Laboratories need a disposable yellow 200 µL pipette tip for hand-held air-displacement pipettes. The user pushes the pipette into a racked tip, draws one sample, checks its level by eye, dispenses it and ejects the tip into a bin. The tip is a cheap consumable, so every bit of material counts. Demand is 100 million a year.

The maker is a clean-room plastics moulder. Its tools open along one axis without side actions, and it has no labour for assembly or printing.

The tip must fit these neighbours:

- **Standard nozzle:** 4.75 mm across at its end, widening by 0.07 mm on the diameter per mm, and entering 7 mm. Other pipettes have the same end but taper at up to 5° a side.
- **Ejector sleeve:** bore up to 6.5 mm, waiting 0.5 to 2 mm above the seated tip, with 4 mm of travel.
- **Rack:** 5.8 mm holes at 9 mm pitch, with 42 mm free below the top face.

| Need | Target or limit |
|---|---|
| Overall length | At most 60 mm |
| Mass | At most 0.30 g |
| Point, for narrow tubes | At most 1.0 mm outside, passage at least 0.3 mm |
| Levels readable by eye | 10, 50, 100 and 200 µL, within 5% |
| Air between a 200 µL fill and the nozzle | At least 5 mm |
| Push to a sealed seat, standard nozzle | At most 50 N |
| Push carried in the rack | 50 N without crushing, wherever the tip sits in its hole |
| Ejection | At most 45 N, even after a hard 65 N push |
| Sideways touch at the point | 0.5 N without a lasting bend |
| Neighbouring tips in the rack | Never touch |
| Exposure | Water, ethanol, bleach; 4 °C in use; 121 °C autoclave for 20 minutes |

The designer's answer:

**What loads a tip**

The liquid hardly loads it. A column 40 mm high pulls the air above it down by 1000 × 9.81 × 0.04 = 390 Pa, about 4 mbar. The hand sets the loads: up to 50 N to mount, 65 N from a heavy user, and the ejection that follows. The seal must grip enough to stay on, yet let go under a thumb.

**Dividing the length**

The nozzle takes the first 7 mm. With at least 5 mm of air below it, the 200 µL level must lie 12 mm or more below the mouth. I put it at 15.3 mm, which leaves 8.3 mm of air.

The sample fills the 38.1 mm below that, inside the rack's 42 mm. The total is 53.4 mm.

A 30 mm sample cone would be handier, but a straight one holding 200 µL needs a bore about 4.8 mm wide at its top. The socket above is only 4.43 mm wide at its foot, so the core could not be withdrawn. At 38.1 mm the bore reaches 4.05 mm and keeps widening towards the mouth, apart from the sealing rings.

**Choices weighed**

| Question | Option | Result |
|---|---|---|
| Seal | Plain taper gripping over 7 mm | The same 0.08 mm press needs about 115 N; loses |
| | Separate soft ring | A second piece to assemble; loses |
| | Two moulded rings in a relieved bore | About 32 N; chosen |
| Depth stop | Shelf at 7 mm | A nozzle 0.08 mm undersize lands with no press; loses |
| | None, rising force only | That nozzle goes 1.14 mm deeper and seals, if the sleeve leaves room; drawn, but misses on ejection |
| Rack support | Solid collar, 7.2 mm across | Adds about 0.15 g, giving 0.43 g; loses |
| | Short flange at the shoulder | Wider than the collar above it, so the cavity traps it; loses |
| | Six ribs up to the rim | Draws straight out; chosen |
| Marks | Printed lines | An extra operation; loses |
| | Outside steps | Come with the moulding; chosen |

**Sealing without a hard push**

The rings lie 4.4 and 5.1 mm below the mouth. Their crests are 4.85 and 4.80 mm across, 0.08 mm smaller than the seated nozzle at those depths. The wall around them is relieved and clears the nozzle.

- Hoop strain is 0.08 / 4.85 = 1.65%. At a modulus of 1400 MPa that is 23 MPa.
- With a 0.4 mm wall and about 2 mm of collar working, the rings press with 2π × 23 × 0.4 × 2 ≈ 115 N. I use 113 N, an estimate still to be tested.
- At a friction of 0.25 and a half-taper of 0.035, mounting takes 113 × 0.285 = 32 N and ejection 113 × 0.215 = 24 N.

Below the rings, the bore meets the nozzle's end line to line at 7 mm, which steadies the tip, and follows its taper to 11.5 mm for nozzles that go deeper.

Steeper nozzles decide the throat. A 5° nozzle touches the upper ring when its end is about 5.0 mm deep. It is then 5.48 mm across at the throat, so I make the throat 5.5 mm. The mouth flares to 6.3 mm to lead the nozzle in.

**Standing in a 5.8 mm hole**

The liquid cone is 4.76 mm across and passes the hole. The collar's foot, at 5.3 mm, would pass too, so the ribs carry the tip. They span 7.2 mm and are 0.7 mm wide at the shoulder, so each end reaches 0.7 mm over the edge. Six ends bear on 2.91 mm², and 50 N gives 17 MPa against a yield of about 33 MPa. Three ribs would see 34 MPa.

Play in the hole sets the span. The tip can sit about 0.37 mm off centre, and the three far rib ends then carry about half the push. Ribs spanning 6.8 mm would leave them roughly 0.54 mm², so 50 N would bruise them at about 46 MPa. At 7.2 mm they gain 3 × 0.7 × 0.2 = 0.42 mm², and 25 N on 0.96 mm² is 26 MPa. That costs about 0.01 g of resin.

The ribs grow towards the rim with 0.3° of draft, so they leave the cavity freely. They span about 7.35 mm at the top, and the rim is wide enough to cover them.

**A bore worked out from volumes**

The orifice is 0.4 mm across with a 0.25 mm land. Each stretch above is a cone that adds the volume up to the next level.

| Level | Height from point | Bore | Wall just below |
|---|---|---|---|
| 10 µL | 8.6 mm | 1.91 mm | 0.25 mm |
| 50 µL | 19.3 mm | 2.45 mm | 0.38 mm |
| 100 µL | 27.9 mm | 2.99 mm | 0.43 mm |
| 200 µL | 38.1 mm | 4.05 mm | 0.35 mm |

The first three levels are outside steps of 0.05 mm on the radius. They face the point, so they release. The shoulder itself marks 200 µL.

The end is 0.83 mm across with a 0.215 mm wall. Under 0.5 N sideways the worst section lies about 3 mm up: 1.5 N·mm × 0.69 / 0.145 mm⁴ = 7 MPa.

**Material and moulding**

| Piece | Count | Material | Process |
|---|---|---|---|
| Tip | 1 | Medical polypropylene, translucent yellow | Injection moulding |

Polypropylene stands the autoclave and the listed liquids, and stretches without cracking. Polystyrene softens below 121 °C. Polycarbonate survives the steam but is stiffer: at 2300 MPa the rings press with 186 N and mounting takes 53 N.

At 100 million a year, multi-cavity tools are the only sensible route. They shape the part in these ways:

- The mould parts at the rim, so no seam crosses the cone or the seal. Below the rim, everything outside narrows towards the point.
- The rings are the only undercut. Stripping them off the core stretches them by at most 3.8%, against about 5% allowed. Their roots are rounded so that they ride off.
- The rim is 7.7 mm across with a flat top. The stripper plate pushes there in the mould, and the ejector sleeve in use.
- The wall necks to about 0.28 mm under the rim. Two opposite gates on the rim, each over a rib, lead melt past it and load the slender core evenly.

Nothing is bought in except resin and colourant.

**From mould to bin**

There is no assembly. The tip is moulded, stripped, degated, inspected and set point down in a rack. The nozzle enters along the axis. The sleeve pushes the tip off the same way, and it is free after 1.14 mm. With the sleeve starting 2 mm above, that uses 3.14 of its 4 mm.

**Check against the brief**

| Target | Verdict |
|---|---|
| Length ≤ 60 mm | Met: 53.4 mm |
| Free depth in rack 42 mm | Met: 38.1 mm |
| Mass ≤ 0.30 g | Met: 0.28 g (about 305 mm³ × 0.905 mg/mm³) |
| Point ≤ 1.0 mm, passage ≥ 0.3 mm | Met: 0.83 and 0.4 mm |
| Levels within 5% | Met as drawn; moulded tips to be tested, as 1% on the bore shifts a level's volume by 2% |
| Air gap ≥ 5 mm | Met: 8.3 mm at the standard seat |
| Push to seal ≤ 50 N | To be tested: estimated at 32 N, and about 45 N with a bore 0.02 mm small |
| Steeper nozzles | Reach the upper ring before the throat; sealing to be tested |
| Rack carries 50 N | To be tested: worked out at 17 MPa when centred and 26 MPa at one side, against a yield of about 33 MPa |
| Ejection ≤ 45 N after a 65 N push | Missed: 65 × 0.215 / 0.285 = 49 N |
| Sideways touch 0.5 N | Met: 7 MPa at the worst section, against a yield of about 33 MPa |
| Neighbours never touch | Met for tips standing upright: 1.3 mm between rims when centred, 0.56 mm with both slid together; tilting in the rack to be tested |
| Exposure | To be tested; the material suits it |
| Low cost | Not costed; one material, one moulding |

One weak spot remains, and it must be cured: there is no hard stop. A heavy push wedges the tip tighter. Ejection stays within 45 N for pushes up to about 60 N. A shelf below the 7 mm seat must catch the nozzle before that; trials must set its depth, as one too high leaves slim nozzles leaking.

The shelf is not in the model below. Release waits until it is drawn, a racked tip carries 50 N at the side of its hole, and one comes off within 45 N after a 65 N push.

design.py (build123d, millimetres) builds the pieces and their assembly, and ends with product, the parts list, where each made piece names the folder of its shop programs. Its other words: bodies: what moves as one, the first standing still; order: each copy with the way it comes from, and how far; yearly: how many are made in a year; spec: the ratings, loads, sizes and flows of such a product.

FILE: design.py
"""Graduated universal-fit pipette tip, 1 to 200 uL: one moulding in yellow polypropylene."""
from math import atan, cos, degrees, pi, radians, sin, sqrt

from build123d import *


# Heights run from the point (z = 0) to the mouth; depths run down from the mouth.
LENGTH = 53.4
SHOULDER = 38.1  # sits on the tray; the 200 uL level, which has no step of its own

# Rim, which takes the pipette's ejector
RIM_D = 7.7  # covers the tops of the ribs
RIM_H = 0.5
RIM_R = 0.15
NECK_DEPTH = 1.1  # where the rim's underside meets the collar
NECK_R = 0.8  # blends the flare, outside and inside

# Collar and ribs. The rib ends take the mounting push round the standard "tip hole 200" (5.8), on 2.91 mm2.
COLLAR_TOP_D = 6.0
COLLAR_FOOT_D = 5.3
SHOULDER_R = 0.15
RIBS = 6
RIB_FOOT_D, RIB_FOOT_W = 7.2, 0.7  # long enough to bear with the tip at the side of its hole
RIB_DRAFT = 0.3  # polished, and shrinking away from the cavity
RIB_R = 0.15
RIB_ROOT_R = 0.12

# Liquid cone
CONE_D = 4.76
END_D = 0.83
MARKS = {10: (8.6, 2.5), 50: (19.3, 3.3), 100: (27.9, 3.95)}  # uL: height, diameter above the step
MARK_STEP = 0.05

# Socket to the standard "tip 200", in a longer collar. It seats "tip cone 200": the rings grip and seal,
# and the taper below them steadies the nozzle's end.
NOZZLE_D = 4.75  # at its end
TAPER = 0.07  # of nozzle and socket, on the diameter
SEAT_DEPTH = 7  # a universal socket has no stop: the push sets the depth
SOCKET_DEPTH = 11.5
MOUTH_D = 6.3
FLARE_DEPTH = 0.8
THROAT_D = 5.5  # relieves the wall down to the seat, so that steeper nozzles reach the rings too
RING_DEPTHS = (4.4, 5.1)
RING_W = 0.5
RING_ROOT_R = 0.2  # lets the rings ride off the core
RING_PRESS = 0.08  # on the diameter of the seated nozzle

# Bore that holds the sample; its diameter at each mark follows from the volume
FULL = 200  # uL at the shoulder
ORIFICE_D = 0.4
LAND = 0.25

POINT_H, POINT_D = MARKS[10]


def nozzle(depth, press=0):
    """Radius and height of the seated nozzle's cone at a depth, less a press."""
    return (NOZZLE_D + TAPER * (SEAT_DEPTH - depth) - press) / 2, LENGTH - depth


def relief(depth):
    """Radius and height of the wall between throat and seat."""
    share = (depth - FLARE_DEPTH) / (SEAT_DEPTH - FLARE_DEPTH)
    return (THROAT_D + share * (NOZZLE_D - THROAT_D)) / 2, LENGTH - depth


def sample_wall():
    """Radius and height of the bore at the land and at each level: a cone adds the volume between two."""
    wall, held = [(ORIFICE_D / 2, LAND)], pi * (ORIFICE_D / 2) ** 2 * LAND
    for volume, (level, _) in {**MARKS, FULL: (SHOULDER, CONE_D)}.items():
        r, z = wall[-1]
        wall.append((sqrt(3 * (volume - held) / (pi * (level - z)) - 3 * r ** 2 / 4) - r / 2, level))
        held = volume
    return wall


def corner(sketch, point):
    """The corner of a sketch at a radius and height."""
    return sketch.vertices().sort_by_distance(point)[0]


def make_bore():
    """The passage from orifice to mouth, with the two sealing rings."""
    with BuildPart() as bore:
        with BuildSketch(Plane.XZ) as outline:
            with BuildLine():
                wall = [(0, 0), (ORIFICE_D / 2, 0), *sample_wall(), nozzle(SOCKET_DEPTH), nozzle(SEAT_DEPTH)]
                for depth in reversed(RING_DEPTHS):
                    below, above = relief(depth + RING_W / 2), relief(depth - RING_W / 2)
                    Polyline(*wall, below)
                    ThreePointArc(below, nozzle(depth, RING_PRESS), above)
                    wall = [above]
                Polyline(*wall, relief(FLARE_DEPTH), (MOUTH_D / 2, LENGTH), (0, LENGTH), (0, 0))
            make_face()
            fillet(corner(outline, relief(FLARE_DEPTH)), NECK_R)
            roots = [relief(depth + side * RING_W / 2) for depth in RING_DEPTHS for side in (-1, 1)]
            fillet([corner(outline, root) for root in roots], RING_ROOT_R)
        revolve(axis=Axis.Z)
    return bore.part


def make_tip():
    bore = make_bore()
    with BuildPart() as tip:
        # Point, graduated cone, collar and rim
        with BuildSketch(Plane.XZ) as outline:
            steps = [(r, z) for z, d in MARKS.values() for r in (d / 2 - MARK_STEP, d / 2)]
            root, neck = (CONE_D / 2, SHOULDER), (COLLAR_TOP_D / 2, LENGTH - NECK_DEPTH)
            with BuildLine():
                Polyline((0, 0), (END_D / 2, 0), *steps, root, (COLLAR_FOOT_D / 2, SHOULDER), neck,
                         (RIM_D / 2, LENGTH - RIM_H), (RIM_D / 2, LENGTH), (0, LENGTH), close=True)
            make_face()
            fillet(outline.vertices().group_by(Axis.X)[-1], RIM_R)
            fillet(corner(outline, neck), NECK_R)
            fillet(corner(outline, root), SHOULDER_R)
        revolve(axis=Axis.Z)

        # Ribs: three crossed blades, drafted toward the shoulder
        for blade in range(RIBS // 2):
            with BuildSketch(Plane.XY.offset(SHOULDER)):
                RectangleRounded(RIB_FOOT_W, RIB_FOOT_D, RIB_R, rotation=blade * 360 / RIBS)
            extrude(amount=LENGTH - RIM_H - SHOULDER, taper=-RIB_DRAFT)
            fillet([edge for edge in tip.edges(Select.NEW) if edge.center().Z > SHOULDER + RIB_R], RIB_ROOT_R)

        add(bore, mode=Mode.SUBTRACT)
    return tip.part


RIB_DROP = (RIB_FOOT_D / 2 - RIB_R) * cos(pi / RIBS) + (RIB_FOOT_W / 2 - RIB_R) * sin(pi / RIBS) + RIB_R
LEAN = degrees(atan((RIB_DROP - POINT_D / 2) / (SHOULDER - POINT_H)))
END_HEIGHT = POINT_D / 2 * cos(radians(LEAN)) - POINT_H * sin(radians(LEAN))
LYING = Location((LENGTH / 2, 0, END_HEIGHT), (0, LEAN - 90, 0))


def on_axis(z):
    """Where a height on the tip's axis lies on the bench."""
    return [round(v, 2) for v in (LYING * Pos(0, 0, z)).position]


if __name__ == "__main__":
    tip = make_tip()
    assembly = Compound(children=[
        LYING * tip,  # Tip-1
    ])

GRAMS = 0.28
WEIGHT = round(GRAMS * 9.81e-3, 4)
TAPER_GRIP = ["hoop stretch of the collar", "friction of the sealing rings on the nozzle"]

product = {
    "name": "200 uL yellow pipette tip",
    "yearly": 100_000_000,
    "pieces": {"Tip": {"folder": "tip", "material": "PP medical", "finish": "#e6d040 clear plastic"}},
    "bodies": {"tip": ["Tip-1"]},
    "order": [{"put": ["Tip-1"]}],
    "spec": {
        "size": [LENGTH, RIM_D, RIM_D],
        "grams": GRAMS,
        "mates": [["Tip-1", "tip 200"]],
        "wetted": ["Tip-1"],
        "meets": ["water", "ethanol", "bleach", "autoclave"],
        "range_c": [4, 121],
        "flows": [{"of": "water", "bar": 0.05, "in": on_axis(LAND / 2), "out": on_axis(LENGTH - FLARE_DEPTH), "bore": 0.35}],
        # Seated, the rings press with 113 N; mounting and ejecting are for that and a dry friction of 0.25.
        "acts": [
            {"act": "set tip in rack", "mate": "tip hole 200", "grip": "Tip-1", "at": on_axis(LENGTH),
             "by": ["weight"], "curve": [[0, -WEIGHT], [SHOULDER, -WEIGHT]], "source": "worked"},
            {"act": "tip on", "mate": "tip cone 200", "grip": "Tip-1", "at": on_axis(LENGTH), "by": TAPER_GRIP,
             "curve": [[0, 0], [5.85, 0], [6.5, 18], [SEAT_DEPTH, 32]], "source": "worked"},
            {"act": "lift", "mate": "tip hole 200", "grip": "Tip-1", "at": on_axis(LENGTH),
             "by": ["weight"], "curve": [[0, WEIGHT], [SHOULDER, WEIGHT]], "source": "worked"},
            {"act": "tip eject", "mate": "tip cone 200", "grip": "Tip-1", "at": on_axis(LENGTH), "by": TAPER_GRIP,
             "curve": [[0, 0], [0.02, 24], [0.5, 14], [1.15, 0], [4, 0]], "source": "worked"},
        ],
    },
}
